**Background**
Operators of small underwater vehicles need a waterproof underwater brushless servo to move arms, camera tilts, fins and valves. They run and repair the vehicles themselves. A flooded servo costs them a dive, so this is a premium product, in which reliability and repair count for more than first price. We expect to sell 600 a year.

**Goals**
- 2 N·m rated and 6 N·m stall torque, and 260°/s unloaded, all at 7.4 V.
- 270° of travel, with the true output angle known at switch-on.
- Free play at the output of 1° at most.
- Carry 2 kg on a 100 mm lever, and survive a stall against that lever.
- Work in sea water, with sand, down to 300 m.
- The operator can renew wearing seals with hand tools without disturbing the drive, and can check the unit for leaks before mounting it.

**Constraints**
- At most 36 mm wide, 75 mm high and 75 mm long along the output axis, with output and cable entry but without free cable. At most 300 g without cable.
- Bracket: six M3 screws in two columns 22 mm apart and three rows at 22 mm pitch, on the output side. The output axis lies midway between the upper two rows, in a 24 mm opening.
- Loads bolt on with four M3 screws on a 15.5 mm circle, and have a 12 mm centre opening.
- The shaft must also take the operators' standard 25-tooth, 5.94 mm servo horns with an M3 centre screw.
- Supply 5 to 8.4 V, 5 A peak. Command pulses of 500 to 2,500 µs at 50 Hz. Both come through one three-core cable of 4.2 mm.

The designer's answer:

**What the sea and the lever ask**

At 300 m the water presses with 3 MPa. On a 6 mm shaft that is 28.3 mm² × 3 = 85 N, always inward. A 2 kg load on 100 mm takes 1.96 N·m, which is the rated torque. A 6 N·m stall against the same lever adds 60 N across the shaft. These three loads size the output.

**A dry case**

An oil-filled case with a compensator would need only thin walls, but every repair would start with draining and end with bleeding. A dry case opens with four screws, if its walls can stand the pressure. The cap's end wall is 2.8 mm thick over a 24 mm span: 3 × 24² / (2 × 2.8²) = 110 MPa. The thinnest side wall is 2.6 mm, over a 26 mm flat between thick corners: 150 MPa. 6061-T6 yields at about 276 MPa, so dry it is.

Stainless steel would resist the sea better, but the aluminium body alone weighs about 100 g and would weigh some 300 g in steel, the whole allowance. Body and cap are therefore anodised aluminium. At 600 a year a casting die would not pay, so both are milled from sawn blocks.

**Motor beside the output**

A planetary drive in line with the output is the obvious rival. Flange, seals and front bearing take 20 mm of length, the motor 20 mm, and board and cap 9 mm. That leaves 26 mm of the permitted 75 for the reducer and a second bearing, and the motor would cover the shaft's tail, where an angle sensor wants to look. With parallel axes the motor lies below the output shaft and the tail stays free.

The cable gland stands on top of the cap. On the rear face its 11.2 mm would bring the length to 75.6 mm.

**306:1 in four stages**

The motor is Ø17 × 20 mm and turns 2,000 rpm per volt, which makes 4.77 mN·m per ampere. At 5.6 A, 26.7 mN·m × 306 × 0.75 efficiency = 6.1 N·m. At 1.9 A it gives 2 N·m. Unloaded at 7.4 V, 14,800 rpm / 306 is 290°/s before friction.

Three stages would need about 6.7:1 each. An 11-tooth pinion of module 0.5 would then drive a 37 mm wheel, in a room 26 mm wide. Four stages, 45/11 × 49/10 × 45/11 × 41/11, keep every wheel under 22 mm.

The last mesh carries 6 N·m / 10.25 mm = 585 N. Compound gears on a fixed pin would be simpler to make, but a 3 mm pin would leave the last pinion a rim of only 0.8 mm. So the three pinions after the motor's are solid, with their own journals in bronze bushes. Their worst section, the front journal of the last pinion, sees about 390 MPa, without the notch at its shoulder. That corner is drawn sharp; it needs a radius, and its peak stress is still to be worked out.

These pinions and the three later wheels are case-hardened 16MnCr5. The last flanks see an estimated 1,950 MPa at stall, where 60 HRC bears about 2,400 MPa briefly; this is still to be tested. The lightly loaded first wheel is brass.

**The output shaft**

The 25-tooth horn fixes the shaft's end. Round the M3 hole the section is Ø5.35 outside and Ø3 inside, and 6 N·m gives 221 MPa of shear. Annealed 316 would yield at about 3.2 N·m. Strain-hardened 316 with 515 MPa yield holds to 8 N·m, a modest margin.

The output gear is pressed on a Ø9 seat with 0.02 mm of interference, which holds about 15 N·m by friction; a 3 × 3 key backs it up. The 316 flange is 0.01 mm tight on the spline, so it adds no play. Its central screw clamps the socket's floor on the shaft's end.

The bearings sit 23.35 mm apart. At stall the front one takes 447 N from the gear and 95 N from the lever, about 540 N of its static 830 N. The rear one takes 210 N of 440 N. A shoulder passes the water's 85 N to the rear bearing and on to the carrier.

**Keeping water out**

An ordinary lip seal is made for about 0.05 MPa. Two greased 6 × 1.5 nitrile rings run on the ground shaft instead, squeezed 13%. Water pushes them against a solid wall of the body. A black acetal retainer closes their bore, and its rim keeps coarse sand from behind the flange.

The cap's ring is squeezed 21% in a face groove. At depth the water presses the cap shut with about 3.4 kN over the area inside the ring, so the screws only have to hold it near the surface. Case screws and mounting holes lie outside the sealed room. The bought gland has a cup potted round jacket and cores, with each core soldered solid there, so that a cut cable does not lead water in between its strands.

**Angle, board and wires**

A potentiometer would wear and has end stops of its own. A magnet on the shaft's tail faces a sensor chip on the board across about 1 mm, and gives the true output angle at switch-on. A brass holder keeps it away from the bearing's steel. The motor's pins are soldered straight into the board behind it. Three cores end in a keyed, latching plug, with a loop long enough to lay the open cap beside the case. No wire crosses the moving joint.

**Assembly and repair**

The body lies on its front face. Bushes and dowels go in first, then the shaft with its gear and front bearing, then the three gears, standing in their bushes in plain view. The rear bearing follows. The carrier, with the motor, slides down two dowels, which enter it 2.5 mm before the bearing reaches its seat. Shaft rings go in from the front and the board from behind. Then the cap closes; a post on the carrier holds it 6 mm open if it is turned round. The flange goes on last.

To renew the shaft rings, the operator pulls the flange by its four threads and levers out the retainer; the gears stay closed in. Slots in the board let a key reach the carrier screws, so carrier, motor and board come out together. A plugged port in the front face serves the leak test.

**Check against the brief**

Two changes are still missing from the model that follows: the radius at the last pinion's front journal, and the switch that brakes the motor when the drive is off. It can't be released without them.

*Torque:* 2 and 6 N·m at 7.4 V are not shown yet. The sums pass by 2 to 4%, with an assumed efficiency of 75%; if the motor's own drag of 0.3 A comes on top, they give only 1.75 and 5.8 N·m. Both are to be measured, and a shortfall calls for a stronger motor. At 5 V the winding's 1.05 Ω limits the current to 4.8 A, and stall torque falls to about 5.2 N·m. Stall heats the winding with some 33 W, so the firmware must end it. At 7.4 V that takes only 33 / 7.4 = 4.5 A from the supply, but a motor that turns under load could draw the winding's full 5.6 A, so the firmware also holds the supply to 5 A.

*Speed:* open, for the sum passes by under 4%, with estimated friction and no tolerance on the winding; to be tested. A miss would need a faster winding, and so more current for the torque. A winding of 1,800 rpm per volt would have less than 1% to spare, and friction takes more. At 2,000, the motor's own drag is put at 0.3 A and that of gears and shaft rings at 0.2 A. Together they cost 0.5 × 1.05 = 0.53 V, and (7.4 − 0.53) × 2,000 / 306 × 6 = 269°/s remain. Friction may take up to 0.7 A before the speed falls below 260°/s. At 2 N·m it is about 210°/s.

*Travel and angle:* met by the mechanism and the sensor, for the gears turn freely through 270° and the magnet is read over the full turn. There is no mechanical stop, so the ends depend on the firmware, which is still to be written and tested.

*Free play:* estimated at 0.5°, to be tested.

*Lever load and stall:* met by calculation for shaft and bearings in a steady stall; the gear flanks are to be tested, and the last pinion's front journal is open until it has its radius and its peak stress is known. An arm stopped at full speed also takes up the rotor's energy, some 0.03 J. The peak torque has to be worked out, and calls for a slip clutch if it passes the shaft's 8 N·m. There is none yet, so a blow on the arm reaches the teeth, and no brake, so the motor holds position only under power. A raised 2 kg load could then drop on a hand, so the board needs a switch that closes the motor's phases through resistors whenever the drive is off, even with the supply cut. At 8.4 V the output turns at up to 329°/s, and a bare short would brake it with about 12 N·m, where the shaft yields at 8; resistors that keep this to the 6 N·m of a stall let the load sink at about 329 × 1.96 / 6 = 107°/s. Whether the board has room for them and the switch is to be checked.

*300 m and sand:* to be tested; no pressure test has proved the depth. Thread locker parts the stainless case screws from the aluminium, but a long soak in sea water must show that this and the anodising keep corrosion off.

*Seal renewal and leak check:* met; the flange needs a small puller, the new rings need a sleeve over the spline, and the port's bedded cover is renewed after each leak check.

*Size:* met, at 32 × 65.2 × 64.4 mm over gland and flange screw, of 36 × 75 × 75 mm allowed.

*Mass:* estimated at 250 to 270 g, to be weighed.

*Bracket, load pattern, cable and supply:* met, but the supply's 5 A limit lies in the firmware, which is still to be written and tested; without it a start at 8.4 V could draw 8.4 / 1.05 = 8 A. The boss is 11 mm across, for the 12 mm opening. A flat lever sweeps over the bracket's screws 4.6 mm off the case; the buyer must be asked whether bracket and heads stay below that, or flange and shaft must grow.

*Command:* the third core brings the pulses to the controller; their reading lies in the firmware and is to be tested.

*Servo horns:* the size is met. The grooves are milled at 90°, so the fit of stock horns is to be tested.

*Price:* not costed. Four special broaches and a motor made to order weigh on it at 600 a year.

design.py (build123d, millimetres) builds the pieces and their assembly, and ends with product, the parts list, where each made piece names the folder of its shop programs. Its other words: bodies: what moves as one, the first standing still; joins: how the copies of a body hold; joints: a tree, each at 0 in the pose drawn; couples: gears, screws, belts and cables; cables: drawn only; order: each copy with the way it comes from, and how far; show: about six seconds of the product at work; stands: false if it is held, hung or bolted down; mounted: what a wall, door or bench holds; in_place: wound, tied or threaded where it sits; yearly: how many are made in a year; spec: the ratings, loads, sizes and flows of such a product; drives: what moves each axis; tools: tool points with their payload. Part 1 of 2:

FILE: design.py
"""Sealed underwater servo: brushless motor, 306:1 spur train, 270 degrees, 2 N m rated, 6 N m stall, 300 m.

Pieces are drawn with z along the output axis, from the front face toward the cap, and y up.
A name that ends in _AT is a place (x, y) from the middle of the case; one that ends in _Z is a depth behind the front face.
"""

import math
from typing import NamedTuple

from build123d import *


class Tapped(NamedTuple):
    """A blind thread: its depth, and the diameter of its countersink."""

    d: float
    pitch: float
    depth: float
    mouth: float

    @property
    def drill(self):
        return self.d - self.pitch

    @property
    def drilled(self):
        return self.depth + 2 * self.pitch


class Reamed(NamedTuple):
    """A blind reamed hole: its depth, and the diameter of its countersink."""

    d: float
    depth: float
    mouth: float

    @property
    def drill(self):
        return round(self.d - 0.2, 1)

    @property
    def drilled(self):
        return self.depth + 0.6


class Teeth(NamedTuple):
    """Involute teeth with a pressure angle of 20 degrees; topped is taken off the tip diameter, thinned off the tooth beyond the usual backlash; turn is the first tooth's angle from +x."""

    module: float
    count: int
    shift: float
    topped: float = 0
    thinned: float = 0
    turn: float = 0

    @property
    def pitch_d(self):
        return self.module * self.count

    @property
    def tip_d(self):
        return self.module * (self.count + 2 + 2 * self.shift) - self.topped

    @property
    def root_d(self):
        return self.module * (self.count - 2.5 + 2 * self.shift)


class Arbor(NamedTuple):
    """A pinion cut on its own shaft. Its teeth run from start to end; one end of them is ground down to stub_d, as a seat for the wheel."""

    teeth: Teeth
    start: float
    end: float
    wheel_z: float
    wheel_width: float
    stub_d: float
    waist_d: float

    @property
    def stub(self):
        """The stub teeth run from the step that stops the wheel to the nearer end of the teeth."""
        wheel_end = self.wheel_z + self.wheel_width
        return (self.start, wheel_end) if self.wheel_z - self.start < self.end - wheel_end else (self.wheel_z, self.end)


class Bush(NamedTuple):
    """A bronze bush with a rim; its length includes the rim."""

    bore: float
    d: float
    rim_d: float
    length: float


class Bearing(NamedTuple):
    """A ball bearing, with the outside of its inner ring and the bore of the shoulder behind its outer ring."""

    bore: float
    d: float
    width: float
    inner_d: float
    shoulder_d: float


def polar(radius, degrees, centre=(0, 0)):
    return centre[0] + radius * math.cos(math.radians(degrees)), centre[1] + radius * math.sin(math.radians(degrees))


def centres(a, b):
    return (a.pitch_d + b.pitch_d) / 2


def mirrored(x, y):
    return [(-x, y), (x, y)]


# Case
WIDTH, HEIGHT, BODY_LENGTH, CAP_LENGTH = 32, 54, 40.5, 15.5
CORNER_R, END_CHAMFER, LEAD_IN, SEAM_BREAK = 2.5, 0.6, 0.3, 0.2
CHANNEL_DEPTH, CHANNEL_FLOOR, CHANNEL_MOUTH, CHANNEL_EDGE_R = 2, 13.6, 18, 1.5
CHANNEL_ROOT_R = 4.2  # wide enough for a cutter as long as the body
RECESS_WIDTH, RECESS_HEIGHT, RECESS_R, RECESS_DEPTH, RECESS_Z = 18, 33, 2, 0.4, 19
MOUNT_PITCH = 22
MOUNT_AT = [at for row in (-1, 0, 1) for at in mirrored(MOUNT_PITCH / 2, row * MOUNT_PITCH)]
MOUNT_HOLE = Tapped(3, 0.5, 6, 3.6)  # M3 for the user's bracket
OUTPUT_AT = (0, MOUNT_PITCH / 2)

# Sealed room and cap
ROOM_WIDTH, ROOM_HEIGHT, ROOM_R = 26, 44, 9
ROOM_PLAY, LIP_WALL, LIP_LENGTH, CAP_WALL = 0.08, 1, 1.5, 2.8
CASE_CORD, GROOVE_OFFSET, GROOVE_WIDTH, GROOVE_DEPTH = 1.2, 0.5, 1.6, 0.95  # face seal, squeezed 21%
CASE_SCREW_AT = mirrored(12.5, -23.5) + mirrored(12.5, 23.5)
CASE_SCREW_LENGTH, CASE_SCREW_CLEAR, COUNTERBORE_D, COUNTERBORE_DEPTH = 16, 2.7, 4.8, 4.5
CASE_HOLE = Tapped(2.5, 0.45, 6, 2.9)
CAP_POCKET_DEPTH = CAP_LENGTH - CAP_WALL
SHEET_THICK, SHEET_MARGIN = 0.2, 1.5
KEY_POST_AT, KEY_POST_D, KEY_POST_HEIGHT = (0, -19.7), 4, 9  # holds a cap that is turned round 6 mm open
KEY_SLOT_D, KEY_SLOT_DEPTH, LIP_GAP = 4.6, 5, 6

# Gear train, 45/11 x 49/10 x 45/11 x 41/11 = 306
PRESSURE_ANGLE, BACKLASH, SHIFT, SHIFT_2 = 20, 0.015, 0.4, 0.45  # each gear is thinned by BACKLASH; the output has 0.5 degrees of play
QUENCH_ROOM = 0.03  # the second and third wheels are hardened, not ground, and bonded with play: their teeth leave room for that run-out
MOTOR_TEETH, WHEEL_1_TEETH = Teeth(0.3, 11, SHIFT, 0.04), Teeth(0.3, 45, -SHIFT)
PINION_1_TEETH, WHEEL_2_TEETH = Teeth(0.3, 10, SHIFT_2, 0.08), Teeth(0.3, 49, -SHIFT_2, thinned=QUENCH_ROOM)
PINION_2_TEETH, WHEEL_3_TEETH = Teeth(0.4, 11, SHIFT, 0.08), Teeth(0.4, 45, -SHIFT, thinned=QUENCH_ROOM)
PINION_3_TEETH, OUTPUT_TEETH = Teeth(0.5, 11, SHIFT, 0.1), Teeth(0.5, 41, -SHIFT)
GEAR_2_ANGLE, GEAR_1_ANGLE, MOTOR_ANGLE = -73, 185, 39  # each seen from the gear that it drives
GEAR_3_AT = polar(centres(PINION_3_TEETH, OUTPUT_TEETH), -90, OUTPUT_AT)
GEAR_2_AT = polar(centres(PINION_2_TEETH, WHEEL_3_TEETH), GEAR_2_ANGLE, GEAR_3_AT)
GEAR_1_AT = polar(centres(PINION_1_TEETH, WHEEL_2_TEETH), GEAR_1_ANGLE, GEAR_2_AT)
MOTOR_AT = polar(centres(MOTOR_TEETH, WHEEL_1_TEETH), MOTOR_ANGLE, GEAR_1_AT)
MOTOR_PINION_LENGTH, WHEEL_1_WIDTH, WHEEL_2_WIDTH, WHEEL_3_WIDTH, OUTPUT_GEAR_WIDTH = 2.5, 1.55, 3, 3.2, 7
FLOOR_Z, STEP_Z, LEDGE_Z, OUTPUT_GEAR_Z, LAYER_GAP = 11.3, 15.4, 25, 12, 0.25
OUTPUT_POCKET_R, WHEEL_3_POCKET_R, WHEEL_2_POCKET_R, WHEEL_1_POCKET_R, PINION_POCKET_R = 10.8, 9.5, 7.8, 7.2, 4.5
WHEEL_POCKETS = [(GEAR_3_AT, WHEEL_3_POCKET_R), (GEAR_2_AT, WHEEL_2_POCKET_R), (GEAR_1_AT, WHEEL_1_POCKET_R)]

# Each pinion runs in a bush at both ends
FRONT_BUSH, REAR_BUSH, SMALL_BUSH = Bush(3, 4.5, 5.6, 4.5), Bush(4, 5.5, 6.4, 2.4), Bush(2, 3.5, 4.4, 2.4)
BUSH_RIM, BUSH_TIGHT, JOURNAL_PLAY = 0.3, 0.02, 0.03  # the press fit closes the play to 0.02
END_PLAY, EDGE_BREAK, JOURNAL_LEAD = 0.05, 0.15, 0.2
STAND_OFF = 0.25  # the first and second pinions stand proud of their wheels, whose teeth pass over the next bush's rim
BODY_BUSHES = [(FRONT_BUSH, GEAR_3_AT, FLOOR_Z), (SMALL_BUSH, GEAR_2_AT, STEP_Z), (SMALL_BUSH, GEAR_1_AT, STEP_Z)]
CARRIER_BUSHES = [(REAR_BUSH, GEAR_3_AT), (SMALL_BUSH, GEAR_2_AT), (SMALL_BUSH, GEAR_1_AT)]
GEAR_3_Z, GEAR_2_Z, THRUST_Z = FLOOR_Z + BUSH_RIM + END_PLAY, STEP_Z + BUSH_RIM + END_PLAY, LEDGE_Z - BUSH_RIM - END_PLAY
WHEEL_3_Z = OUTPUT_GEAR_Z + OUTPUT_GEAR_WIDTH + LAYER_GAP
ARBOR_3 = Arbor(PINION_3_TEETH, GEAR_3_Z, WHEEL_3_Z + WHEEL_3_WIDTH, WHEEL_3_Z, WHEEL_3_WIDTH, 6, 4.6)
ARBOR_2 = Arbor(PINION_2_TEETH, GEAR_2_Z, WHEEL_3_Z + WHEEL_3_WIDTH, GEAR_2_Z + STAND_OFF, WHEEL_2_WIDTH, 4.8, 3.2)
ARBOR_1 = Arbor(PINION_1_TEETH, GEAR_2_Z, THRUST_Z, THRUST_Z - STAND_OFF - WHEEL_1_WIDTH, WHEEL_1_WIDTH, 3.25, 0)
WHEEL_1_BORE, WHEEL_2_BORE, WHEEL_3_BORE = 3.2, 4.1, 5.1  # the first is round: the hard stub teeth bite into the brass as a knurl does
STUB_BOND_PLAY = 0.03  # the other two are broached for their stub teeth, hardened and bonded

# Output flange and the black ring behind it
FLANGE_D, FLANGE_THICK, FLANGE_Z, FLANGE_CHAMFER, FLANGE_CIRCLE, FLANGE_HOLES = 21.5, 3.8, -4.6, 0.3, 15.5, 4
FLANGE_THREAD, FLANGE_MOUTH = 3, 3.3  # M3 for the user's load
BOSS_D, BOSS_HEIGHT, M3_CLEAR, RETAINER_RIM = 11, 0.8, 3.2, 0.5
KNURL_TEETH, KNURL_R, KNURL_DEPTH = 32, 0.8, 0.04
FLANGE_SCREW_LENGTH = 6
SPLINE_TEETH, SPLINE_D, SPLINE_ROOT_D, SPLINE_LENGTH = 25, 5.94, 5.35, 3.6  # the 25T servo spline, with grooves of 90 degrees
SOCKET_MINOR, SPLINE_TIGHT = 5.45, 0.01  # the flange is tight on flanks and tips, so it has no play
SOCKET_LEAD_IN = 0.5  # clears the run-out of the shaft's grooves
CHIP_ROOM_D, CHIP_ROOM_WIDTH = 6.2, 0.6  # the groove that the broach runs out in

# Output shaft, seals and bearings
SHAFT_D, SHAFT_CLEAR, SHAFT_END_PLAY, SHAFT_BLEND = 6, 6.2, 0.1, 0.4
COLLAR_D, BARREL_D, TAIL_D, RELIEF_DEPTH, RELIEF_WIDTH = 12, 7, 5.8, 0.15, 0.8
GEAR_BORE, GEAR_TIGHT = 9, 0.02  # the press fit alone holds 15 N m
GEAR_KEY, GEAR_KEY_LENGTH, KEY_SEAT_DEPTH, KEYWAY_DEPTH = 3, 6, 1.8, 1.4  # DIN 6885 A 3 x 3 x 6
SHAFT_HOLE = Tapped(3, 0.5, 6, 3.3)
SHAFT_CORD, SEAL_BORE, SEAL_DEPTH, SEAL_GROOVE, SEAL_SPACER = 1.5, 8.6, 5.3, 1.85, 0.5  # greased, squeezed 13%
RETAINER_TIGHT, SEAL_SPACER_PLAY = 0.08, 0.1
RETAINER_LENGTH = SEAL_DEPTH - 2 * SEAL_GROOVE - SEAL_SPACER
# The inner rings are pressed on k5 journals; the outer rings slide in H7 seats, between two shoulders
FRONT_BEARING, REAR_BEARING, RING_GAP = Bearing(10, 19, 5, 12.9, 16), Bearing(6, 13, 3.5, 8, 10.5), 0.1  # ISO 15 sizes 61800 and 618/6
FRONT_SEAT_Z, REAR_BEARING_Z, RING_CLEAR, BEARING_WAY_D = 6.3, 30.5, 0.2, 13.4
FRONT_BEARING_Z = FRONT_SEAT_Z + SHAFT_END_PLAY
MAGNET_D, MAGNET_THICK, GLUE_GAP, SENSOR_HEIGHT, SENSOR_GAP = 4, 2, 0.05, 1.75, 1.05
SHAFT_END_Z, HOLDER_SPIGOT, HOLDER_HOLE_D, HOLDER_HOLE_DEPTH = 37, 3.5, 3, 4

# Carrier
CARRIER_THICK, MOTOR_PLATE, CARRIER_PLAY, POST_D, POST_HEIGHT = 11, 2.2, 0.1, 4.5, 12
CARRIER_SCREW_AT, DOWEL_AT, POST_AT = mirrored(10.6, 3), mirrored(10.9, -5.4), mirrored(8, 16)
CARRIER_HOLE, POST_HOLE = Tapped(2.5, 0.45, 6, 2.9), Tapped(2, 0.4, 5, 2.3)
DOWEL_D, DOWEL_LENGTH = 2, 10  # they enter the carrier 2.5 before the bearing does, and 3.5 before the journals
DOWEL_HOLE, DOWEL_SLIP = Reamed(DOWEL_D, 4, 2.4), Reamed(2.02, 6.5, 2.4)
M2_CLEAR, M2_SINK_D, M2_SUNK, M2_LENGTH = 2.2, 4.7, 0.1, 5

# Motor
MOTOR_D, MOTOR_LENGTH, MOTOR_POCKET_D, PILOT_D, PILOT_PLAY, PILOT_LENGTH = 17, 20, 17.1, 5, 0.03, 1
MOTOR_SHAFT_D, MOTOR_SHAFT_OUT, ROTOR_D, MOTOR_END_WALL, AIR_GAP = 1.5, 4.35, 7, 3, 0.15
MOTOR_FLAT, MOTOR_SHAFT_PLAY = 1.35, 0.02  # across the flat that drives the pinion
MOTOR_SCREW_OFFSETS, MOTOR_THREAD_DEPTH = mirrored(6, 0), 3.5
PHASE_PIN_OFFSETS, HALL_PIN_OFFSETS = [(4.5 * k, -6.2) for k in (-1, 0, 1)], [(1.5 * k, 6) for k in range(-2, 3)]
PHASE_PIN_D, HALL_PIN_D, MOTOR_PIN_LENGTH, LEAD_PLAY = 0.9, 0.5, 3, 0.2
MOTOR_Z = LEDGE_Z + MOTOR_PLATE

# Board and its connector (Molex Pico-Lock 2.0, four ways)
BOARD_THICK, BOARD_MARGIN, NOTCH_WIDTH, NOTCH_FOOT, NOTCH_R, KEY_WAY = 1.2, 1.5, 8, 15.2, 1, 3
BOARD_Z = LEDGE_Z + CARRIER_THICK + POST_HEIGHT
MAGNET_FACE_Z = BOARD_Z - SENSOR_HEIGHT - SENSOR_GAP
HOLDER_LENGTH = MAGNET_FACE_Z - SHAFT_END_Z
SOCKET_AT, SOCKET_SIZE, SOCKET_PITCH = (3.5, 9.2), (12, 7.6, 2), 2
PLUG_SIZE, PLUG_DEPTH, PLUG_PLAY, BARB, KEY = (9.6, 6.5, 1.5), 5, 0.03, 0.3, 0.6

# Test port
PORT_AT, COVER_D = (0, -17.7), 7
COVER_THICK, COVER_PLAY, PLUG_ROOM_D, PORT_SEAT_Z, VENT_D, PORT_PLUG_LENGTH = 1, 0.1, 6.1, 2.8, 2, 5
PORT_CORD, PORT_RING_D, PORT_RING_DEPTH, PORT_HOLE = 0.8, 4.9, 0.62, Tapped(3, 0.5, 9, 0)

# Cable gland
GLAND_Z, GLAND_FLATS, GLAND_CORNERS, GLAND_HEX, GLAND_TURN = 48, 13, 14.4, 3.3, -6
NUT_GAP, NUT_HEIGHT, NUT_DOME_R, NUT_MOUTH, CABLE_D = 0.3, 7.6, 3.8, 4.8, 4.2
GLAND_THREAD, GLAND_PITCH, GLAND_REACH = 10, 1, 6  # M10 x 1
CUP_D, CUP_FLOOR, GLAND_BORE = 6.4, -5, 4.6  # the potting cup, whose floor bears the water's push on resin and cable
NUT_THREAD, NUT_THREAD_TOP, INSERT_D, INSERT_FOOT, INSERT_TOP = 11, 8, 7.5, 4.5, 9.6
GLAND_CORD, GLAND_RING_D, GLAND_RING_DEPTH = 1, 12.4, 0.8
CORE_D, CORE_PITCH, LOOP_AT, LOOP_RETURN = 1.3, 1.45, (-1.2, -13), 5  # the loop lets the open cap lie beside the case
SADDLE_AT, SADDLE_SIZE = (-6.6, 1), (7.4, 6, 1.8)
SHEET_Z = BODY_LENGTH + CAP_POCKET_DEPTH - SHEET_THICK
NUT_TOP = GLAND_HEX + NUT_GAP + NUT_HEIGHT

# Standard screws: thread, head diameter, head height, key
M3_CAP, M2_5_CAP, M3_BUTTON, M2_PAN, M2_SUNK_HEAD = (3, 5.5, 3, 2.5), (2.5, 4.5, 2.5, 2), (3, 5.7, 1.65, 2), (2, 4, 1.6, 0.5), (2, 4.48, 1.24, 1.3)

DRILL_POINT = 0.5 / math.tan(math.radians(118 / 2))
UP, DOWN = (Align.CENTER, Align.CENTER, Align.MIN), (Align.CENTER, Align.CENTER, Align.MAX)


def shifted(offsets, centre):
    return [(centre[0] + x, centre[1] + y) for x, y in offsets]


def room(offset=0):
    """Width, height and corner radius of the sealed room's outline, moved outward by offset."""
    return ROOM_WIDTH + 2 * offset, ROOM_HEIGHT + 2 * offset, ROOM_R + offset


def level(z, down=False):
    """A work plane at depth z, with x and y as in the piece, but y reversed if down; a hole placed on it runs toward +z, or toward -z."""
    return Location((0, 0, z), (180, 0, 0) if down else (0, 0, 0))


def places(points, z, down=False):
    return Locations(*[Pos(x, y) * level(z, down) for x, y in points])


def turned(outline):
    """A solid of revolution about z, from its half section as (diameter, z)."""
    with BuildPart() as solid:
        with BuildSketch(Plane.XZ):
            Polygon(*[(d / 2, z) for d, z in outline], align=None)
        revolve(axis=Axis.Z)
    return solid.part


def blind(hole):
    """The room of a tapped or reamed hole along +z, with its countersink and the drill's point."""
    mouth = [(hole.mouth, 0), (hole.d, (hole.mouth - hole.d) / 2)] if hole.mouth else [(hole.d, 0)]
    point = hole.drilled + DRILL_POINT * hole.drill
    return turned([(0, 0), *mouth, (hole.d, hole.depth), (hole.drill, hole.depth), (hole.drill, hole.drilled), (0, point)])


def seat(d, depth, lead_in=LEAD_IN):
    """The room of a flat-bottomed bore along +z, with its lead-in."""
    return turned([(0, 0), (d + 2 * lead_in, 0), (d, lead_in), (d, depth), (0, depth)])


def half_tooth(teeth, d, thinner):
    """Half the angle that a tooth fills on the diameter d."""
    pressure = math.radians(PRESSURE_ANGLE)
    roll = math.acos(min(1, teeth.pitch_d * math.cos(pressure) / d))
    thick = teeth.module * (math.pi / 2 + 2 * teeth.shift * math.tan(pressure)) - thinner
    return math.degrees(thick / teeth.pitch_d + math.tan(pressure) - pressure - math.tan(roll) + roll)


def toothed(teeth, tip_d=None, root_d=None, thinner=BACKLASH):
    """The outline of a gear."""
    tip_d, root_d, pitch = tip_d or teeth.tip_d, root_d or teeth.root_d, 360 / teeth.count
    flank = [(d / 2, half_tooth(teeth, d, thinner + teeth.thinned)) for d in (root_d + (tip_d - root_d) * k / 4 for k in range(5))]
    (root_r, root_half), (tip_r, tip_half) = flank[0], flank[-1]
    with BuildSketch() as outline:
        with BuildLine():
            for middle in (teeth.turn + k * pitch for k in range(teeth.count)):
                Spline([polar(r, middle - half) for r, half in flank])
                CenterArc((0, 0), tip_r, middle - tip_half, 2 * tip_half)
                Spline([polar(r, middle + half) for r, half in reversed(flank)])
                CenterArc((0, 0), root_r, middle + root_half, pitch - 2 * root_half)
        make_face()
    return outline.sketch


def broached(arbor, bore):
    """The outline of the hole for a pinion's stub teeth."""
    return toothed(arbor.teeth, arbor.stub_d + STUB_BOND_PLAY, bore, BACKLASH - STUB_BOND_PLAY)


def serrated(major, root_d, minor=0):
    """The outline of the servo spline: the flanks of each groove meet square on root_d."""
    with BuildSketch() as outline:
        Circle(major / 2)
        with PolarLocations(root_d / 2, SPLINE_TEETH):
            Rectangle(1, 1, rotation=-45, align=Align.MIN, mode=Mode.SUBTRACT)
        if minor:
            Circle(minor / 2)
    return outline.sketch


def flange_socket():
    return serrated(SPLINE_D - SPLINE_TIGHT, SPLINE_ROOT_D - SPLINE_TIGHT, SOCKET_MINOR)


def bush_seat(bush):
    """In the body, the room under the bush is a store of grease."""
    return Reamed(bush.d, bush.length, bush.d + 2 * EDGE_BREAK)


def body_outline():
    """The body's section: a rounded rectangle with a channel in its top and bottom."""
    top, floor = HEIGHT / 2, HEIGHT / 2 - CHANNEL_DEPTH
    with BuildSketch() as outline:
        RectangleRounded(WIDTH, HEIGHT, CORNER_R)
        with PolarLocations(0, 2):
            Polygon((-CHANNEL_MOUTH / 2, top), *mirrored(CHANNEL_FLOOR / 2, floor), (CHANNEL_MOUTH / 2, top), align=None, mode=Mode.SUBTRACT)
        fillet([v for v in outline.vertices() if math.isclose(abs(v.X), CHANNEL_MOUTH / 2)], CHANNEL_EDGE_R)
        fillet([v for v in outline.vertices() if math.isclose(abs(v.X), CHANNEL_FLOOR / 2)], CHANNEL_ROOT_R)
    return outline.sketch


def make_body():
    with BuildPart() as body:
        extrude(body_outline(), amount=BODY_LENGTH, dir=(0, 0, 1))
        chamfer(body.faces().sort_by(Axis.Z)[0].edges(), END_CHAMFER)

        # Room for the carrier, motor and cap lip
        with BuildSketch(Plane.XY.offset(LEDGE_Z)):
            RectangleRounded(*room())
        extrude(amount=BODY_LENGTH - LEDGE_Z, mode=Mode.SUBTRACT)
        chamfer(body.faces().sort_by(Axis.Z)[-1].inner_wires()[0].edges(), LEAD_IN)

        # Gear pockets
        for floor, pockets in ((STEP_Z, WHEEL_POCKETS), (FLOOR_Z, [(OUTPUT_AT, OUTPUT_POCKET_R), (GEAR_3_AT, PINION_POCKET_R)])):
            with BuildSketch(Plane.XY.offset(floor)):
                for at, radius in pockets:
                    with Locations(at):
                        Circle(radius)
            extrude(amount=LEDGE_Z - floor, mode=Mode.SUBTRACT)
        for size, at, floor in BODY_BUSHES:
            with places([at], floor, down=True):
                add(blind(bush_seat(size)), mode=Mode.SUBTRACT)

        # Seal bore from the front, bearing seat from the rear; the wall between them takes the water's push on the rings
        with places([OUTPUT_AT], 0):
            add(seat(SEAL_BORE, SEAL_DEPTH), mode=Mode.SUBTRACT)
            Cylinder(SHAFT_CLEAR / 2, FLOOR_Z, align=UP, mode=Mode.SUBTRACT)
        with places([OUTPUT_AT], FLOOR_Z, down=True):
            add(seat(FRONT_BEARING.d, FLOOR_Z - FRONT_SEAT_Z), mode=Mode.SUBTRACT)
            Cylinder(FRONT_BEARING.shoulder_d / 2, FLOOR_Z - FRONT_SEAT_Z + RING_CLEAR, align=UP, mode=Mode.SUBTRACT)

        # Screws and dowels
        with places(MOUNT_AT, 0):
            add(blind(MOUNT_HOLE), mode=Mode.SUBTRACT)
        with places(CASE_SCREW_AT, BODY_LENGTH, down=True):
            add(blind(CASE_HOLE), mode=Mode.SUBTRACT)
        with places(CARRIER_SCREW_AT, LEDGE_Z, down=True):
            add(blind(CARRIER_HOLE), mode=Mode.SUBTRACT)
        with places(DOWEL_AT, LEDGE_Z, down=True):
            add(blind(DOWEL_HOLE), mode=Mode.SUBTRACT)

        # Leak test port: cover seat, room for the plug's head, ring seat, thread and vent
        with places([PORT_AT], 0):
            for d, depth in ((COVER_D, COVER_THICK), (PLUG_ROOM_D, PORT_SEAT_Z), (PORT_RING_D, PORT_SEAT_Z + PORT_RING_DEPTH), (VENT_D, STEP_Z)):
                Cylinder(d / 2, depth, align=UP, mode=Mode.SUBTRACT)
            add(blind(PORT_HOLE), mode=Mode.SUBTRACT)

        # Label recesses
        for side in (-1, 1):
            with BuildSketch(Plane.YZ.offset(side * WIDTH / 2)):
                with Locations((0, RECESS_Z)):
                    RectangleRounded(RECESS_HEIGHT, RECESS_WIDTH, RECESS_R)
            extrude(amount=-side * RECESS_DEPTH, mode=Mode.SUBTRACT)
    return body.part


def make_cap():
    """Its origin is the middle of the joint face."""
    with BuildPart() as cap:
        with BuildSketch():
            RectangleRounded(WIDTH, HEIGHT, CORNER_R)
        extrude(amount=CAP_LENGTH)
        chamfer(cap.faces().sort_by(Axis.Z)[-1].edges(), END_CHAMFER)
        chamfer(cap.faces().sort_by(Axis.Z)[0].edges(), SEAM_BREAK)

        # Locating lip, pocket and ring groove
        with BuildSketch():
            RectangleRounded(*room(-ROOM_PLAY))
        extrude(amount=-LIP_LENGTH)
        with BuildSketch(Plane.XY.offset(-LIP_LENGTH)):
            RectangleRounded(*room(-LIP_WALL))
        extrude(amount=LIP_LENGTH + CAP_POCKET_DEPTH, mode=Mode.SUBTRACT)
        chamfer(cap.faces().sort_by(Axis.Z)[0].edges(), LEAD_IN)
        with BuildSketch():
            RectangleRounded(*room(GROOVE_OFFSET + GROOVE_WIDTH))
            RectangleRounded(*room(GROOVE_OFFSET), mode=Mode.SUBTRACT)
        extrude(amount=GROOVE_DEPTH, mode=Mode.SUBTRACT)

        # Gap in the lip and slot in the wall for the carrier's key post
        with places([(KEY_POST_AT[0], -ROOM_HEIGHT / 2)], 0):
            Box(LIP_GAP, LIP_GAP, LIP_LENGTH, align=DOWN, mode=Mode.SUBTRACT)
        with places([KEY_POST_AT], 0):
            Cylinder(KEY_SLOT_D / 2, KEY_SLOT_DEPTH, align=UP, mode=Mode.SUBTRACT)

        with places(CASE_SCREW_AT, CAP_LENGTH):
            CounterBoreHole(CASE_SCREW_CLEAR / 2, COUNTERBORE_D / 2, COUNTERBORE_DEPTH)

        # M10 x 1 gland port with its ring seat
        with Locations(Location((0, HEIGHT / 2, GLAND_Z - BODY_LENGTH), (90, 0, 0))):
            Cylinder(GLAND_THREAD / 2, HEIGHT / 4, align=UP, mode=Mode.SUBTRACT)
            Cylinder(GLAND_RING_D / 2, GLAND_RING_DEPTH, align=UP, mode=Mode.SUBTRACT)
    return cap.part


def make_carrier():
    """Its origin is the middle of the face that lies on the body's ledge."""
    bearing_front = REAR_BEARING_Z - LEDGE_Z
    with BuildPart() as carrier:
        with BuildSketch():
            RectangleRounded(*room(-CARRIER_PLAY))
        extrude(amount=CARRIER_THICK)
        chamfer(carrier.faces().sort_by(Axis.Z)[0].edges(), LEAD_IN)

        # Board posts, and the post that keys the cap
        with places([KEY_POST_AT], CARRIER_THICK):
            Cylinder(KEY_POST_D / 2, KEY_POST_HEIGHT, align=UP)
        with places(POST_AT, CARRIER_THICK):
            Cylinder(POST_D / 2, POST_HEIGHT, align=UP)
        with places(POST_AT, CARRIER_THICK + POST_HEIGHT, down=True):
            add(blind(POST_HOLE), mode=Mode.SUBTRACT)

        # Rear bearing seat; its shoulder takes the water's push on the shaft
        with places([OUTPUT_AT], 0):
            add(seat(BEARING_WAY_D, bearing_front), mode=Mode.SUBTRACT)
            Cylinder(REAR_BEARING.shoulder_d / 2, CARRIER_THICK, align=UP, mode=Mode.SUBTRACT)
        with places([OUTPUT_AT], bearing_front):
            add(seat(REAR_BEARING.d, REAR_BEARING.width, (BEARING_WAY_D - REAR_BEARING.d) / 2), mode=Mode.SUBTRACT)

        # Motor pocket, pilot and screws
        with places([MOTOR_AT], CARRIER_THICK, down=True):
            add(seat(MOTOR_POCKET_D, CARRIER_THICK - MOTOR_PLATE), mode=Mode.SUBTRACT)
        with places([MOTOR_AT], MOTOR_PLATE, down=True):
            add(seat(PILOT_D, MOTOR_PLATE), mode=Mode.SUBTRACT)
        with places(shifted(MOTOR_SCREW_OFFSETS, MOTOR_AT), 0):
            add(seat(M2_CLEAR, MOTOR_PLATE, (M2_SINK_D - M2_CLEAR) / 2), mode=Mode.SUBTRACT)

        # Bushes, dowels and screws
        for size, at in CARRIER_BUSHES:
            with places([at], 0):
                add(blind(bush_seat(size)), mode=Mode.SUBTRACT)
        with places(DOWEL_AT, 0):
            add(blind(DOWEL_SLIP), mode=Mode.SUBTRACT)
        with places(CARRIER_SCREW_AT, 0):
            Cylinder(CASE_SCREW_CLEAR / 2, CARRIER_THICK, align=UP, mode=Mode.SUBTRACT)
    return carrier.part


SPLINE_END_Z = FLANGE_Z + SPLINE_LENGTH
LAND_Z = SPLINE_END_Z + (SHAFT_D - SPLINE_ROOT_D) / 2
COLLAR_Z = FRONT_BEARING_Z + FRONT_BEARING.width
GEAR_END_Z = OUTPUT_GEAR_Z + OUTPUT_GEAR_WIDTH
JOURNAL_END_Z = REAR_BEARING_Z + REAR_BEARING.width
KEY_Z, KEY_FLOOR = OUTPUT_GEAR_Z + OUTPUT_GEAR_WIDTH / 2, GEAR_BORE / 2 - KEY_SEAT_DEPTH


def make_gear_key():
    """It lies as in the shaft, whose origin it shares."""
    with BuildPart() as key:
        with BuildSketch(Plane.YZ.offset(KEY_FLOOR)):
            with Locations((0, KEY_Z)):
                SlotOverall(GEAR_KEY_LENGTH, GEAR_KEY, rotation=90)
        extrude(amount=GEAR_KEY)
    return key.part


def make_output_shaft():
    """Its origin lies in the plane of the case's front face. The front bearing passes the seal land with 2 mm to spare all round."""
    front, rear, gear_seat, blend_end = FRONT_BEARING.bore, REAR_BEARING.bore, GEAR_BORE + GEAR_TIGHT, FRONT_SEAT_Z + SHAFT_BLEND
    front_relief, rear_relief = front - 2 * RELIEF_DEPTH, rear - 2 * RELIEF_DEPTH
    with BuildPart() as shaft:
        # Spline with its lead-in; the grooves run out into the seal land
        extrude(level(FLANGE_Z) * serrated(SPLINE_D, SPLINE_ROOT_D), amount=LAND_Z - FLANGE_Z)
        add(turned([(SPLINE_D - 2 * LEAD_IN, FLANGE_Z), (COLLAR_D, FLANGE_Z), (SPLINE_D + 2 * LEAD_IN, FLANGE_Z + 2 * LEAD_IN)]), mode=Mode.SUBTRACT)
        add(turned([
            (0, SPLINE_END_Z - LEAD_IN), (SPLINE_ROOT_D - 2 * LEAD_IN, SPLINE_END_Z - LEAD_IN), (SHAFT_D, LAND_Z), (SHAFT_D, FRONT_SEAT_Z),
            (SHAFT_D + 2 * SHAFT_BLEND, blend_end), (front - 2 * LEAD_IN, blend_end), (front, blend_end + LEAD_IN),
            (front, COLLAR_Z - RELIEF_WIDTH), (front_relief, COLLAR_Z - RELIEF_WIDTH), (front_relief, COLLAR_Z), (COLLAR_D, COLLAR_Z), (COLLAR_D, OUTPUT_GEAR_Z),
            (gear_seat, OUTPUT_GEAR_Z), (gear_seat, GEAR_END_Z - LEAD_IN), (gear_seat - 2 * LEAD_IN, GEAR_END_Z), (BARREL_D, GEAR_END_Z), (BARREL_D, REAR_BEARING_Z),
            (rear_relief, REAR_BEARING_Z), (rear_relief, REAR_BEARING_Z + RELIEF_WIDTH), (rear, REAR_BEARING_Z + RELIEF_WIDTH),
            (rear, JOURNAL_END_Z), (TAIL_D, JOURNAL_END_Z + LEAD_IN), (TAIL_D, SHAFT_END_Z - LEAD_IN),
            (TAIL_D - 2 * LEAD_IN, SHAFT_END_Z), (0, SHAFT_END_Z)]))
        add(make_gear_key(), mode=Mode.SUBTRACT)
        with Locations(level(FLANGE_Z)):
            add(blind(SHAFT_HOLE), mode=Mode.SUBTRACT)
        with Locations(level(SHAFT_END_Z, down=True)):
            add(seat(HOLDER_HOLE_D, HOLDER_HOLE_DEPTH), mode=Mode.SUBTRACT)
    return shaft.part


def make_output_gear():
    """Pressed over the key against the shaft's collar."""
    with BuildPart() as gear:
        extrude(toothed(OUTPUT_TEETH), amount=OUTPUT_GEAR_WIDTH)
        add(seat(GEAR_BORE, OUTPUT_GEAR_WIDTH), mode=Mode.SUBTRACT)
        Box(GEAR_BORE / 2 + KEYWAY_DEPTH, GEAR_KEY, OUTPUT_GEAR_WIDTH, align=(Align.MIN, Align.CENTER, Align.MIN), mode=Mode.SUBTRACT)
    return gear.part


def make_magnet_holder():
    """Brass keeps the magnet away from the bearing's steel. The rear bearing passes over it."""
    with BuildPart() as holder:
        Cylinder((HOLDER_HOLE_D - GLUE_GAP) / 2, HOLDER_SPIGOT, align=DOWN)
        Cylinder(TAIL_D / 2, HOLDER_LENGTH, align=UP)
        ends = holder.edges().filter_by(GeomType.CIRCLE).sort_by(Axis.Z)
        chamfer([ends[0], ends[-1]], LEAD_IN)
        with Locations(level(HOLDER_LENGTH, down=True)):
            Cylinder(MAGNET_D / 2 + GLUE_GAP, MAGNET_THICK, align=UP, mode=Mode.SUBTRACT)
    return holder.part


def make_flange():
    """The boss is the floor of its socket: the screw draws it along the tight spline, and clamps that floor on the end of the shaft."""
    with BuildPart() as flange:
        Cylinder(FLANGE_D / 2, FLANGE_THICK, align=UP)
        chamfer(flange.edges().filter_by(GeomType.CIRCLE), FLANGE_CHAMFER)
        Cylinder(BOSS_D / 2, BOSS_HEIGHT, align=DOWN)
        Hole(M3_CLEAR / 2)
        Cylinder(CHIP_ROOM_D / 2, CHIP_ROOM_WIDTH, align=UP, mode=Mode.SUBTRACT)
        extrude(flange_socket(), amount=FLANGE_THICK, dir=(0, 0, 1), mode=Mode.SUBTRACT)
        with Locations(level(FLANGE_THICK, down=True)):
            Cone(SOCKET_MINOR / 2 + SOCKET_LEAD_IN, SOCKET_MINOR / 2 - SOCKET_LEAD_IN, 2 * SOCKET_LEAD_IN, align=UP, mode=Mode.SUBTRACT)
        with PolarLocations(FLANGE_CIRCLE / 2, FLANGE_HOLES):
            add(seat(FLANGE_THREAD, FLANGE_THICK, (FLANGE_MOUTH - FLANGE_THREAD) / 2), mode=Mode.SUBTRACT)
    return flange.part


def ring(outside, bore, length):
    with BuildPart() as plain:
        with BuildSketch():
            Circle(outside / 2)
            Circle(bore / 2, mode=Mode.SUBTRACT)
        extrude(amount=length)
    return plain.part


def journal(bush, shoulder_z, way):
    """A journal as (diameter, z), from its tip to its shoulder; way is 1 if it points toward the cap."""
    d, tip = bush.bore - JOURNAL_PLAY, shoulder_z + way * bush.length
    return [(d - 2 * JOURNAL_LEAD, tip), (d, tip - way * JOURNAL_LEAD), (d, shoulder_z)]


def pinion(arbor, front, rear):
    """Its origin lies in the plane of the case's front face. The step between teeth and stub teeth stops the wheel."""
    stub_start, stub_end = arbor.stub
    with BuildPart() as gear:
        extrude(level(arbor.start) * toothed(arbor.teeth), amount=arbor.end - arbor.start)
        with BuildSketch(Plane.XY.offset(stub_start)):
            Circle(arbor.teeth.tip_d)
            Circle(arbor.stub_d / 2, mode=Mode.SUBTRACT)
        extrude(amount=stub_end - stub_start, mode=Mode.SUBTRACT)
        if arbor.waist_d:
            with Locations(level(arbor.end)):
                Cylinder(arbor.waist_d / 2, THRUST_Z - arbor.end, align=UP)
        for outline in (journal(front, arbor.start, -1), journal(rear, THRUST_Z, 1)):
            add(turned([(0, outline[0][1]), *outline, (0, outline[-1][1])]))
    return gear.part


def wheel(teeth, arbor, bore, round_bore=False):
    """Its origin is the middle of the face that meets the pinion's step."""
    with BuildPart() as gear:
        extrude(toothed(teeth), amount=arbor.wheel_width)
        if round_bore:
            Hole(bore / 2)
        else:
            extrude(broached(arbor, bore), amount=arbor.wheel_width, mode=Mode.SUBTRACT)
        Cone(bore / 2 + EDGE_BREAK, bore / 2 - EDGE_BREAK, 2 * EDGE_BREAK, align=UP, mode=Mode.SUBTRACT)
    return gear.part


def motor_shaft_section(play=0):
    with BuildSketch() as section:
        Circle((MOTOR_SHAFT_D - play) / 2)
        with Locations((MOTOR_FLAT - (MOTOR_SHAFT_D + play) / 2, 0)):
            Rectangle(MOTOR_SHAFT_D, MOTOR_SHAFT_D, align=(Align.MIN, Align.CENTER), mode=Mode.SUBTRACT)
    return section.sketch


def make_motor_pinion():
    """Bonded to the motor's shaft, against the end of its flat."""
    with BuildPart() as gear:
        extrude(toothed(MOTOR_TEETH), amount=MOTOR_PINION_LENGTH)
        extrude(motor_shaft_section(), amount=MOTOR_PINION_LENGTH, mode=Mode.SUBTRACT)
    return gear.part


def make_first_pinion():
    return pinion(ARBOR_1, SMALL_BUSH, SMALL_BUSH)


def make_second_pinion():
    return pinion(ARBOR_2, SMALL_BUSH, SMALL_BUSH)


def make_third_pinion():
    return pinion(ARBOR_3, FRONT_BUSH, REAR_BUSH)


def make_first_wheel():
    return wheel(WHEEL_1_TEETH, ARBOR_1, WHEEL_1_BORE, round_bore=True)


def make_second_wheel():
    return wheel(WHEEL_2_TEETH, ARBOR_2, WHEEL_2_BORE)


def make_third_wheel():
    return wheel(WHEEL_3_TEETH, ARBOR_3, WHEEL_3_BORE)


def bush(size):
    """Its origin lies under the rim, which is the pinion's thrust face."""
    with BuildPart() as liner:
        Cylinder((size.d + BUSH_TIGHT) / 2, size.length - BUSH_RIM, align=DOWN)
        chamfer(liner.edges().sort_by(Axis.Z)[0], EDGE_BREAK)
        Cylinder(size.rim_d / 2, BUSH_RIM, align=UP)
        with Locations(level(BUSH_RIM, down=True)):
            add(seat(size.bore, size.length, EDGE_BREAK), mode=Mode.SUBTRACT)
    return liner.part


def make_front_bush():
    return bush(FRONT_BUSH)


def make_rear_bush():
    return bush(REAR_BUSH)


def make_small_bush():
    return bush(SMALL_BUSH)


def make_seal_retainer():
    """Its spigot shuts the seal bore; its rim keeps sand from behind the flange, which shuts it in."""
    with BuildPart() as retainer:
        Cylinder((SEAL_BORE + RETAINER_TIGHT) / 2, RETAINER_LENGTH, align=UP)
        chamfer(retainer.edges().sort_by(Axis.Z)[-1], LEAD_IN)
        Cylinder(FLANGE_D / 2, RETAINER_RIM, align=DOWN)
        Hole(SHAFT_CLEAR / 2)
    return retainer.part


def make_seal_spacer():
    return ring(SEAL_BORE - SEAL_SPACER_PLAY, SHAFT_CLEAR, SEAL_SPACER)


def make_port_cover():
    with BuildPart() as cover:
        Cylinder((COVER_D - COVER_PLAY) / 2, COVER_THICK, align=UP)
    return cover.part


def make_insulating_sheet():
    with BuildPart() as sheet:
        with BuildSketch():
            RectangleRounded(*room(-SHEET_MARGIN))
        extrude(amount=SHEET_THICK)
    return sheet.part


def board_outline():
    """The notch lets the cores pass to the rear side; the side slots let a key reach the carrier screws, so the carrier comes out with motor and board."""
    with BuildSketch() as outline:
        RectangleRounded(*room(-BOARD_MARGIN))
        with Locations((0, NOTCH_FOOT)):
            RectangleRounded(NOTCH_WIDTH, ROOM_WIDTH, NOTCH_R, align=(Align.CENTER, Align.MIN), mode=Mode.SUBTRACT)
        with Locations(*[(x + math.copysign(KEY_WAY / 2, x), y) for x, y in CARRIER_SCREW_AT]):
            SlotCenterToCenter(KEY_WAY, KEY_WAY, mode=Mode.SUBTRACT)
    return outline.sketch


def make_control_board():
    with BuildPart() as board:
        extrude(board_outline(), amount=BOARD_THICK, dir=(0, 0, 1))
        for points, d in ((POST_AT, M2_CLEAR), (shifted(PHASE_PIN_OFFSETS, MOTOR_AT), PHASE_PIN_D + LEAD_PLAY), (shifted(HALL_PIN_OFFSETS, MOTOR_AT), HALL_PIN_D + LEAD_PLAY)):
            with Locations(*points):
                Hole(d / 2)
    return board.part


def make_motor_stator():
    """Can, winding and Hall sensors; the origin is the middle of its mounting face."""
    with BuildPart() as stator:
        Cylinder(MOTOR_D / 2, MOTOR_LENGTH, align=UP)
        chamfer(stator.edges().filter_by(GeomType.CIRCLE), LEAD_IN)
        Cylinder((PILOT_D - PILOT_PLAY) / 2, PILOT_LENGTH, align=DOWN)
        Hole(MOTOR_SHAFT_D / 2 + PILOT_PLAY)
        with Locations(level(MOTOR_LENGTH / 2)):
            Cylinder(ROTOR_D / 2 + AIR_GAP, MOTOR_LENGTH - 2 * MOTOR_END_WALL + 2 * END_PLAY, mode=Mode.SUBTRACT)
        with Locations(*MOTOR_SCREW_OFFSETS):
            Cylinder(M2_PAN[0] / 2, MOTOR_THREAD_DEPTH, align=UP, mode=Mode.SUBTRACT)
        for points, d in ((PHASE_PIN_OFFSETS, PHASE_PIN_D), (HALL_PIN_OFFSETS, HALL_PIN_D)):
            with places(points, MOTOR_LENGTH):
                Cylinder(d / 2, MOTOR_PIN_LENGTH, align=UP)
    return stator.part


def make_motor_rotor():
    with BuildPart() as rotor:
        extrude(level(-MOTOR_SHAFT_OUT) * motor_shaft_section(MOTOR_SHAFT_PLAY), amount=MOTOR_PINION_LENGTH)
        with Locations(level(MOTOR_PINION_LENGTH - MOTOR_SHAFT_OUT)):
            Cylinder((MOTOR_SHAFT_D - MOTOR_SHAFT_PLAY) / 2, MOTOR_LENGTH, align=UP)
        with Locations(level(MOTOR_LENGTH / 2)):
            Cylinder(ROTOR_D / 2, MOTOR_LENGTH - 2 * MOTOR_END_WALL)
    return rotor.part


def inner_ring(bearing):
    return ring(bearing.inner_d, bearing.bore, bearing.width)


def outer_ring(bearing, edge):
    with BuildPart() as outer:
        add(ring(bearing.d, bearing.inner_d + RING_GAP, bearing.width))
        chamfer(outer.edges().filter_by(GeomType.CIRCLE).sort_by(SortBy.RADIUS)[-2:], edge)
    return outer.part


def o_ring(bore, cord):
    with BuildPart() as seal:
        Torus((bore + cord) / 2, cord / 2)
    return seal.part


def make_case_ring():
    """The O-ring as it lies against the inner wall of the cap's groove."""
    width, height, radius = room(GROOVE_OFFSET + CASE_CORD / 2)
    with BuildPart() as seal:
        with BuildSketch(mode=Mode.PRIVATE) as way:
            RectangleRounded(width, height, radius)
        with BuildSketch(Plane.XZ):
            with Locations((width / 2, 0)):
                Circle(CASE_CORD / 2)
        sweep(path=way.sketch.wire())
    return seal.part


def dowel(d, length):
    with BuildPart() as pin:
        Cylinder(d / 2, length, align=UP)
        chamfer(pin.edges().filter_by(GeomType.CIRCLE), 0.2)
    return pin.part


def screw(size, length, head="cap"):
    """A cap, button, pan or countersunk screw; its shank points to -z."""
    d, head_d, head_h, key = size
    with BuildPart() as bolt:
        Cylinder(d / 2, length, align=DOWN)
        chamfer(bolt.edges().sort_by(Axis.Z)[0], 0.12 * d)
        if head == "sunk":
            Cone(d / 2, head_d / 2, head_h, align=DOWN)
        else:
            Cylinder(head_d / 2, head_h, align=UP)
            fillet(bolt.edges().sort_by(Axis.Z)[-1], head_h * (0.1 if head == "cap" else 0.8))
        with BuildSketch(bolt.faces().sort_by(Axis.Z)[-1]):
            if head == "pan":
                Rectangle(d, key)
                Rectangle(key, d)
            else:
                RegularPolygon(key / 2, 6, major_radius=False, rotation=30)
        extrude(amount=-0.55 * head_h, mode=Mode.SUBTRACT)
    return bolt.part


def make_flange_screw():
    """A cap screw with a straight knurl on its head."""
    _, head_d, head_h, _ = M3_CAP
    with BuildPart() as bolt:
        add(screw(M3_CAP, FLANGE_SCREW_LENGTH))
        with BuildSketch():
            with PolarLocations(head_d / 2 - KNURL_DEPTH + KNURL_R, KNURL_TEETH):
                Circle(KNURL_R)
        extrude(amount=0.75 * head_h, mode=Mode.SUBTRACT)
    return bolt.part


def gland_flats(part):
    with BuildPart() as hexagon:
        add(part)
        with BuildSketch():
            RegularPolygon(GLAND_FLATS / 2, 6, major_radius=False)
        extrude(amount=NUT_TOP, both=True, mode=Mode.INTERSECT)
    return hexagon.part


def make_gland_body():
    """Its origin is the middle of the face that bears on the cap."""
    return gland_flats(turned([
        (GLAND_BORE, -GLAND_REACH), (GLAND_THREAD, -GLAND_REACH), (GLAND_THREAD, 0),
        (GLAND_CORNERS, 0), (GLAND_CORNERS, GLAND_HEX - LEAD_IN), (GLAND_FLATS - LEAD_IN, GLAND_HEX), (NUT_THREAD, GLAND_HEX),
        (NUT_THREAD, NUT_THREAD_TOP), (INSERT_D, NUT_THREAD_TOP), (INSERT_D, INSERT_FOOT), (CUP_D, INSERT_FOOT), (CUP_D, CUP_FLOOR), (GLAND_BORE, CUP_FLOOR)]))


def make_gland_insert():
    return turned([(CABLE_D, INSERT_FOOT), (INSERT_D, INSERT_FOOT), (INSERT_D, INSERT_TOP), (NUT_MOUTH, INSERT_TOP), (NUT_MOUTH, NUT_TOP), (CABLE_D, NUT_TOP)])


def make_gland_nut():
    foot, hollow = GLAND_HEX + NUT_GAP, NUT_THREAD_TOP + NUT_GAP
    with BuildPart() as nut:
        add(turned([
            (NUT_THREAD, foot), (GLAND_FLATS - LEAD_IN, foot), (GLAND_CORNERS, foot + LEAD_IN), (GLAND_CORNERS, NUT_TOP), (NUT_MOUTH, NUT_TOP),
            (NUT_MOUTH, INSERT_TOP), (INSERT_D, INSERT_TOP), (INSERT_D, hollow), (NUT_THREAD, hollow)]))
        fillet(nut.faces().sort_by(Axis.Z)[-1].outer_wire().edges(), NUT_DOME_R)
    return gland_flats(nut.part)


def make_potting():
    """Resin fills the cup up to the insert, round 4.5 of the roughened jacket and 5 of the cores; 2 of each core is bared and soldered solid, so no water creeps between its strands."""
    with BuildPart() as resin:
        add(turned([(0, CUP_FLOOR), (CUP_D, CUP_FLOOR), (CUP_D, INSERT_FOOT), (CABLE_D, INSERT_FOOT), (CABLE_D, 0), (0, 0)]))
        with GridLocations(1, CORE_PITCH, 1, 3):
            Cylinder(CORE_D / 2, -CUP_FLOOR, align=DOWN, mode=Mode.SUBTRACT)
    return resin.part


def make_cable_saddle():
    """Holds the three cores flat on the cap's floor, away from the lip."""
    with BuildPart() as saddle:
        Box(*SADDLE_SIZE, align=DOWN)
        Box(3 * CORE_PITCH, SADDLE_SIZE[1], CORE_D, align=DOWN, mode=Mode.SUBTRACT)
    return saddle.part


def plug_outline(play=0):
    """The plug from above, nose at y = 0: a barb on each side latches it."""
    half, length = PLUG_SIZE[0] / 2 + play, PLUG_SIZE[1]
    side = [(half, -length), (half, -PLUG_DEPTH / 2 - play), (half + BARB, -PLUG_DEPTH / 2 - play), (half, -PLUG_DEPTH / 4), (half, play)]
    with BuildSketch() as outline:
        Polygon(*side, *[(-x, y) for x, y in reversed(side)], align=None)
    return outline.sketch


def plug_block(play=0):
    """One lower edge is cut away as a key."""
    width, length, height = PLUG_SIZE
    with BuildPart() as block:
        extrude(plug_outline(play), amount=height / 2 + play, both=True)
        with Locations((-width / 2 + KEY - play, -length / 2, -height / 2 + KEY / 2 - play)):
            Box(2 * KEY, 2 * length, KEY, align=(Align.MAX, Align.CENTER, Align.MAX), mode=Mode.SUBTRACT)
    return block.part


PLUG_NOSE = (0, PLUG_DEPTH - SOCKET_SIZE[1] / 2, SOCKET_SIZE[2] / 2)

def make_supply_socket():
    with BuildPart() as socket:
        Box(*SOCKET_SIZE, align=UP)
        with Locations(PLUG_NOSE):
            add(plug_block(PLUG_PLAY), mode=Mode.SUBTRACT)
    return socket.part


def make_supply_plug():
    return plug_block()


def meshed(teeth, turn, mate, direction):
    """The turn of a mate that lies in this direction from a gear."""
    return direction + 180 - 180 / mate.count + (direction - turn) * teeth.count / mate.count


GEAR_3_TURN = meshed(OUTPUT_TEETH, 0, PINION_3_TEETH, -90)
GEAR_2_TURN = meshed(WHEEL_3_TEETH, GEAR_3_TURN, PINION_2_TEETH, GEAR_2_ANGLE)
GEAR_1_TURN = meshed(WHEEL_2_TEETH, GEAR_2_TURN, PINION_1_TEETH, GEAR_1_ANGLE)
ROTOR_TURN = meshed(WHEEL_1_TEETH, GEAR_1_TURN, MOTOR_TEETH, MOTOR_ANGLE)

CASE = Pos(0, 0, HEIGHT / 2) * Plane.YZ.location
MIDDLE = (0, 0)
GLAND = Pos(GLAND_Z, 0, HEIGHT)
BOARD_TOP_Z = BOARD_Z + BOARD_THICK


def inside(at, z, turn=0, flipped=False):
    """The place of a piece in the case; a flipped screw points toward the cap."""
    return CASE * Pos(*at, z) * Rot(0, 0, turn) * level(0, flipped)


def point(at, z):
    return [z, at[0], at[1] + HEIGHT / 2]


if __name__ == "__main__":
    small_bush, shaft_ring, short_dowel = make_small_bush(), o_ring(SHAFT_D, SHAFT_CORD), dowel(DOWEL_D, DOWEL_LENGTH)
    long_screw, motor_screw, board_screw = screw(M2_5_CAP, CASE_SCREW_LENGTH), screw(M2_SUNK_HEAD, M2_LENGTH, "sunk"), screw(M2_PAN, M2_LENGTH, "pan")
    assembly = Compound(children=[
        inside(MIDDLE, 0) * make_body(),  # Body-1
        inside(MIDDLE, BODY_LENGTH) * make_cap(),  # Cap-1
        inside(MIDDLE, LEDGE_Z) * make_carrier(),  # Carrier-1
        inside(OUTPUT_AT, 0) * make_output_shaft(),  # Output shaft-1
        inside(OUTPUT_AT, OUTPUT_GEAR_Z) * make_output_gear(),  # Output gear-1
        inside(OUTPUT_AT, 0) * make_gear_key(),  # Gear key-1
        inside(OUTPUT_AT, FLANGE_Z) * make_flange(),  # Flange-1
        inside(OUTPUT_AT, FLANGE_Z - BOSS_HEIGHT, flipped=True) * make_flange_screw(),  # Flange screw-1
        inside(OUTPUT_AT, SHAFT_END_Z) * make_magnet_holder(),  # Magnet holder-1
        inside(OUTPUT_AT, MAGNET_FACE_Z - MAGNET_THICK) * dowel(MAGNET_D, MAGNET_THICK),  # Magnet-1
        inside(OUTPUT_AT, FRONT_BEARING_Z) * inner_ring(FRONT_BEARING),  # Front bearing inner ring-1
        inside(OUTPUT_AT, FRONT_BEARING_Z) * outer_ring(FRONT_BEARING, LEAD_IN),  # Front bearing outer ring-1
        inside(OUTPUT_AT, REAR_BEARING_Z) * inner_ring(REAR_BEARING),  # Rear bearing inner ring-1
        inside(OUTPUT_AT, REAR_BEARING_Z) * outer_ring(REAR_BEARING, EDGE_BREAK),  # Rear bearing outer ring-1
        inside(OUTPUT_AT, 0) * make_seal_retainer(),  # Seal retainer-1
        inside(OUTPUT_AT, RETAINER_LENGTH + SEAL_GROOVE) * make_seal_spacer(),  # Seal spacer-1
        *[inside(OUTPUT_AT, z) * shaft_ring for z in (SEAL_DEPTH - SEAL_GROOVE / 2, RETAINER_LENGTH + SEAL_GROOVE / 2)],  # Shaft ring
        inside(GEAR_3_AT, 0, GEAR_3_TURN) * make_third_pinion(),  # Third pinion-1
        inside(GEAR_3_AT, ARBOR_3.wheel_z, GEAR_3_TURN) * make_third_wheel(),  # Third wheel-1
        inside(GEAR_2_AT, 0, GEAR_2_TURN) * make_second_pinion(),  # Second pinion-1
        inside(GEAR_2_AT, ARBOR_2.wheel_z + WHEEL_2_WIDTH, GEAR_2_TURN, flipped=True) * make_second_wheel(),  # Second wheel-1
        inside(GEAR_1_AT, 0, GEAR_1_TURN) * make_first_pinion(),  # First pinion-1
        inside(GEAR_1_AT, ARBOR_1.wheel_z, GEAR_1_TURN) * make_first_wheel(),  # First wheel-1
        inside(MOTOR_AT, MOTOR_Z - MOTOR_SHAFT_OUT, ROTOR_TURN) * make_motor_pinion(),  # Motor pinion-1
        inside(GEAR_3_AT, FLOOR_Z) * make_front_bush(),  # Front bush-1
        inside(GEAR_3_AT, LEDGE_Z, flipped=True) * make_rear_bush(),  # Rear bush-1
        *[inside(at, z, flipped=z == LEDGE_Z) * small_bush for z in (STEP_Z, LEDGE_Z) for at in (GEAR_2_AT, GEAR_1_AT)],  # Small bush
        *[inside(at, LEDGE_Z - DOWEL_HOLE.depth) * short_dowel for at in DOWEL_AT],  # Dowel
        *[inside(at, LEDGE_Z + CARRIER_THICK) * long_screw for at in CARRIER_SCREW_AT],  # Carrier screw
        inside(MOTOR_AT, MOTOR_Z) * make_motor_stator(),  # Motor stator-1
        inside(MOTOR_AT, MOTOR_Z, ROTOR_TURN) * make_motor_rotor(),  # Motor rotor-1
        *[inside(at, LEDGE_Z + M2_SUNK, flipped=True) * motor_screw for at in shifted(MOTOR_SCREW_OFFSETS, MOTOR_AT)],  # Motor screw
        inside(MIDDLE, BOARD_Z) * make_control_board(),  # Control board-1
        *[inside(at, BOARD_TOP_Z) * board_screw for at in POST_AT],  # Board screw
        inside(SOCKET_AT, BOARD_TOP_Z) * make_supply_socket(),  # Supply socket-1
        inside(SOCKET_AT, BOARD_TOP_Z) * Pos(PLUG_NOSE) * make_supply_plug(),  # Supply plug-1
        inside(MIDDLE, SHEET_Z) * make_insulating_sheet(),  # Insulating sheet-1
        inside(SADDLE_AT, SHEET_Z) * make_cable_saddle(),  # Cable saddle-1
        inside(MIDDLE, BODY_LENGTH + GROOVE_DEPTH / 2) * make_case_ring(),  # Case ring-1
        *[inside(at, BODY_LENGTH + CAP_LENGTH - COUNTERBORE_DEPTH) * long_screw for at in CASE_SCREW_AT],  # Case screw
        GLAND * Rot(0, 0, GLAND_TURN) * make_gland_body(),  # Gland body-1
        GLAND * make_gland_insert(),  # Gland insert-1
        GLAND * Rot(0, 0, GLAND_TURN) * make_gland_nut(),  # Gland nut-1
        GLAND * Pos(0, 0, -GLAND_RING_DEPTH / 2) * o_ring(GLAND_THREAD, GLAND_CORD),  # Gland ring-1
        GLAND * make_potting(),  # Potting-1
        inside(PORT_AT, PORT_SEAT_Z, flipped=True) * screw(M3_BUTTON, PORT_PLUG_LENGTH, "button"),  # Port plug-1
        inside(PORT_AT, PORT_SEAT_Z + PORT_RING_DEPTH / 2) * o_ring(PORT_HOLE.d, PORT_CORD),  # Port ring-1
        inside(PORT_AT, 0) * make_port_cover(),  # Port cover-1
    ])


def made(folder, material, finish):
    return {"folder": folder, "material": material, "finish": finish}


def nitrile(name):
    return {"bought": name, "material": "rubber NBR", "finish": "black rubber"}


def stainless(name):
    return {"bought": name, "material": "stainless steel 316", "finish": BRIGHT}


def thread(male, d, pitch, start, end):
    return {"male": male, "d": d, "pitch": pitch, "from": list(start), "to": list(end)}


def hinge(name, at, z, **more):
    return {"name": name, "type": "hinge", "on": "case", "moves": name, "at": point(at, z), "axis": [1, 0, 0], **more}


def stage(follows, drive, pinion_teeth, wheel_teeth, between):
    return {"follows": follows, "drive": drive, "ratio": -wheel_teeth.count / pinion_teeth.count, "between": between}


def put(copies, way=None, travel=0):
    return {"put": copies, **({"from": way, "travel": travel} if way else {})}


def numbered(name, count):
    return [f"{name}-{k + 1}" for k in range(count)]


def core(k, colour):
    """Core k runs from the end of the jacket, through the board's notch and the saddle, round a flat service loop, into way k + 1 of the plug."""
    down, up, loop_z = [0, 0, -1], [0, 0, 1], SHEET_Z - CORE_D / 2
    start, way = (1 - k) * CORE_PITCH, SOCKET_AT[0] + (k - 1.5) * SOCKET_PITCH
    leg = SADDLE_AT[0] + start
    radius = LOOP_AT[0] - leg
    tail, plug_z = SOCKET_AT[1] + PLUG_NOSE[1] - PLUG_SIZE[1], BOARD_TOP_Z + PLUG_NOSE[2]
    route = [((start, HEIGHT / 2), GLAND_Z, down), ((start, HEIGHT / 2 - GLAND_REACH), GLAND_Z, down),
             ((start - 1.6, NOTCH_FOOT + 1), loop_z - 1.5, [0.6, -0.6, -1]), ((leg, SOCKET_AT[1]), loop_z, down), ((leg, SADDLE_AT[1]), loop_z, down),
             (polar(radius, 180, LOOP_AT), loop_z, down), (polar(radius, 270, LOOP_AT), loop_z, [0, 1, 0]), (polar(radius, 0, LOOP_AT), loop_z, up),
             ((LOOP_AT[0] + radius, LOOP_AT[1] + LOOP_RETURN), loop_z, up), ((way, tail), plug_z, up)]
    return {"d": CORE_D, "finish": f"{colour} plastic", "through": [["case", point(at, z), heading] for at, z, heading in route]}


ALUMINIUM, GEAR_STEEL, SILVER, BRIGHT = "aluminium 6061-T6", "case-hardening steel 16MnCr5", "#dcdde0 aluminium", "#dcd8cf stainless steel"
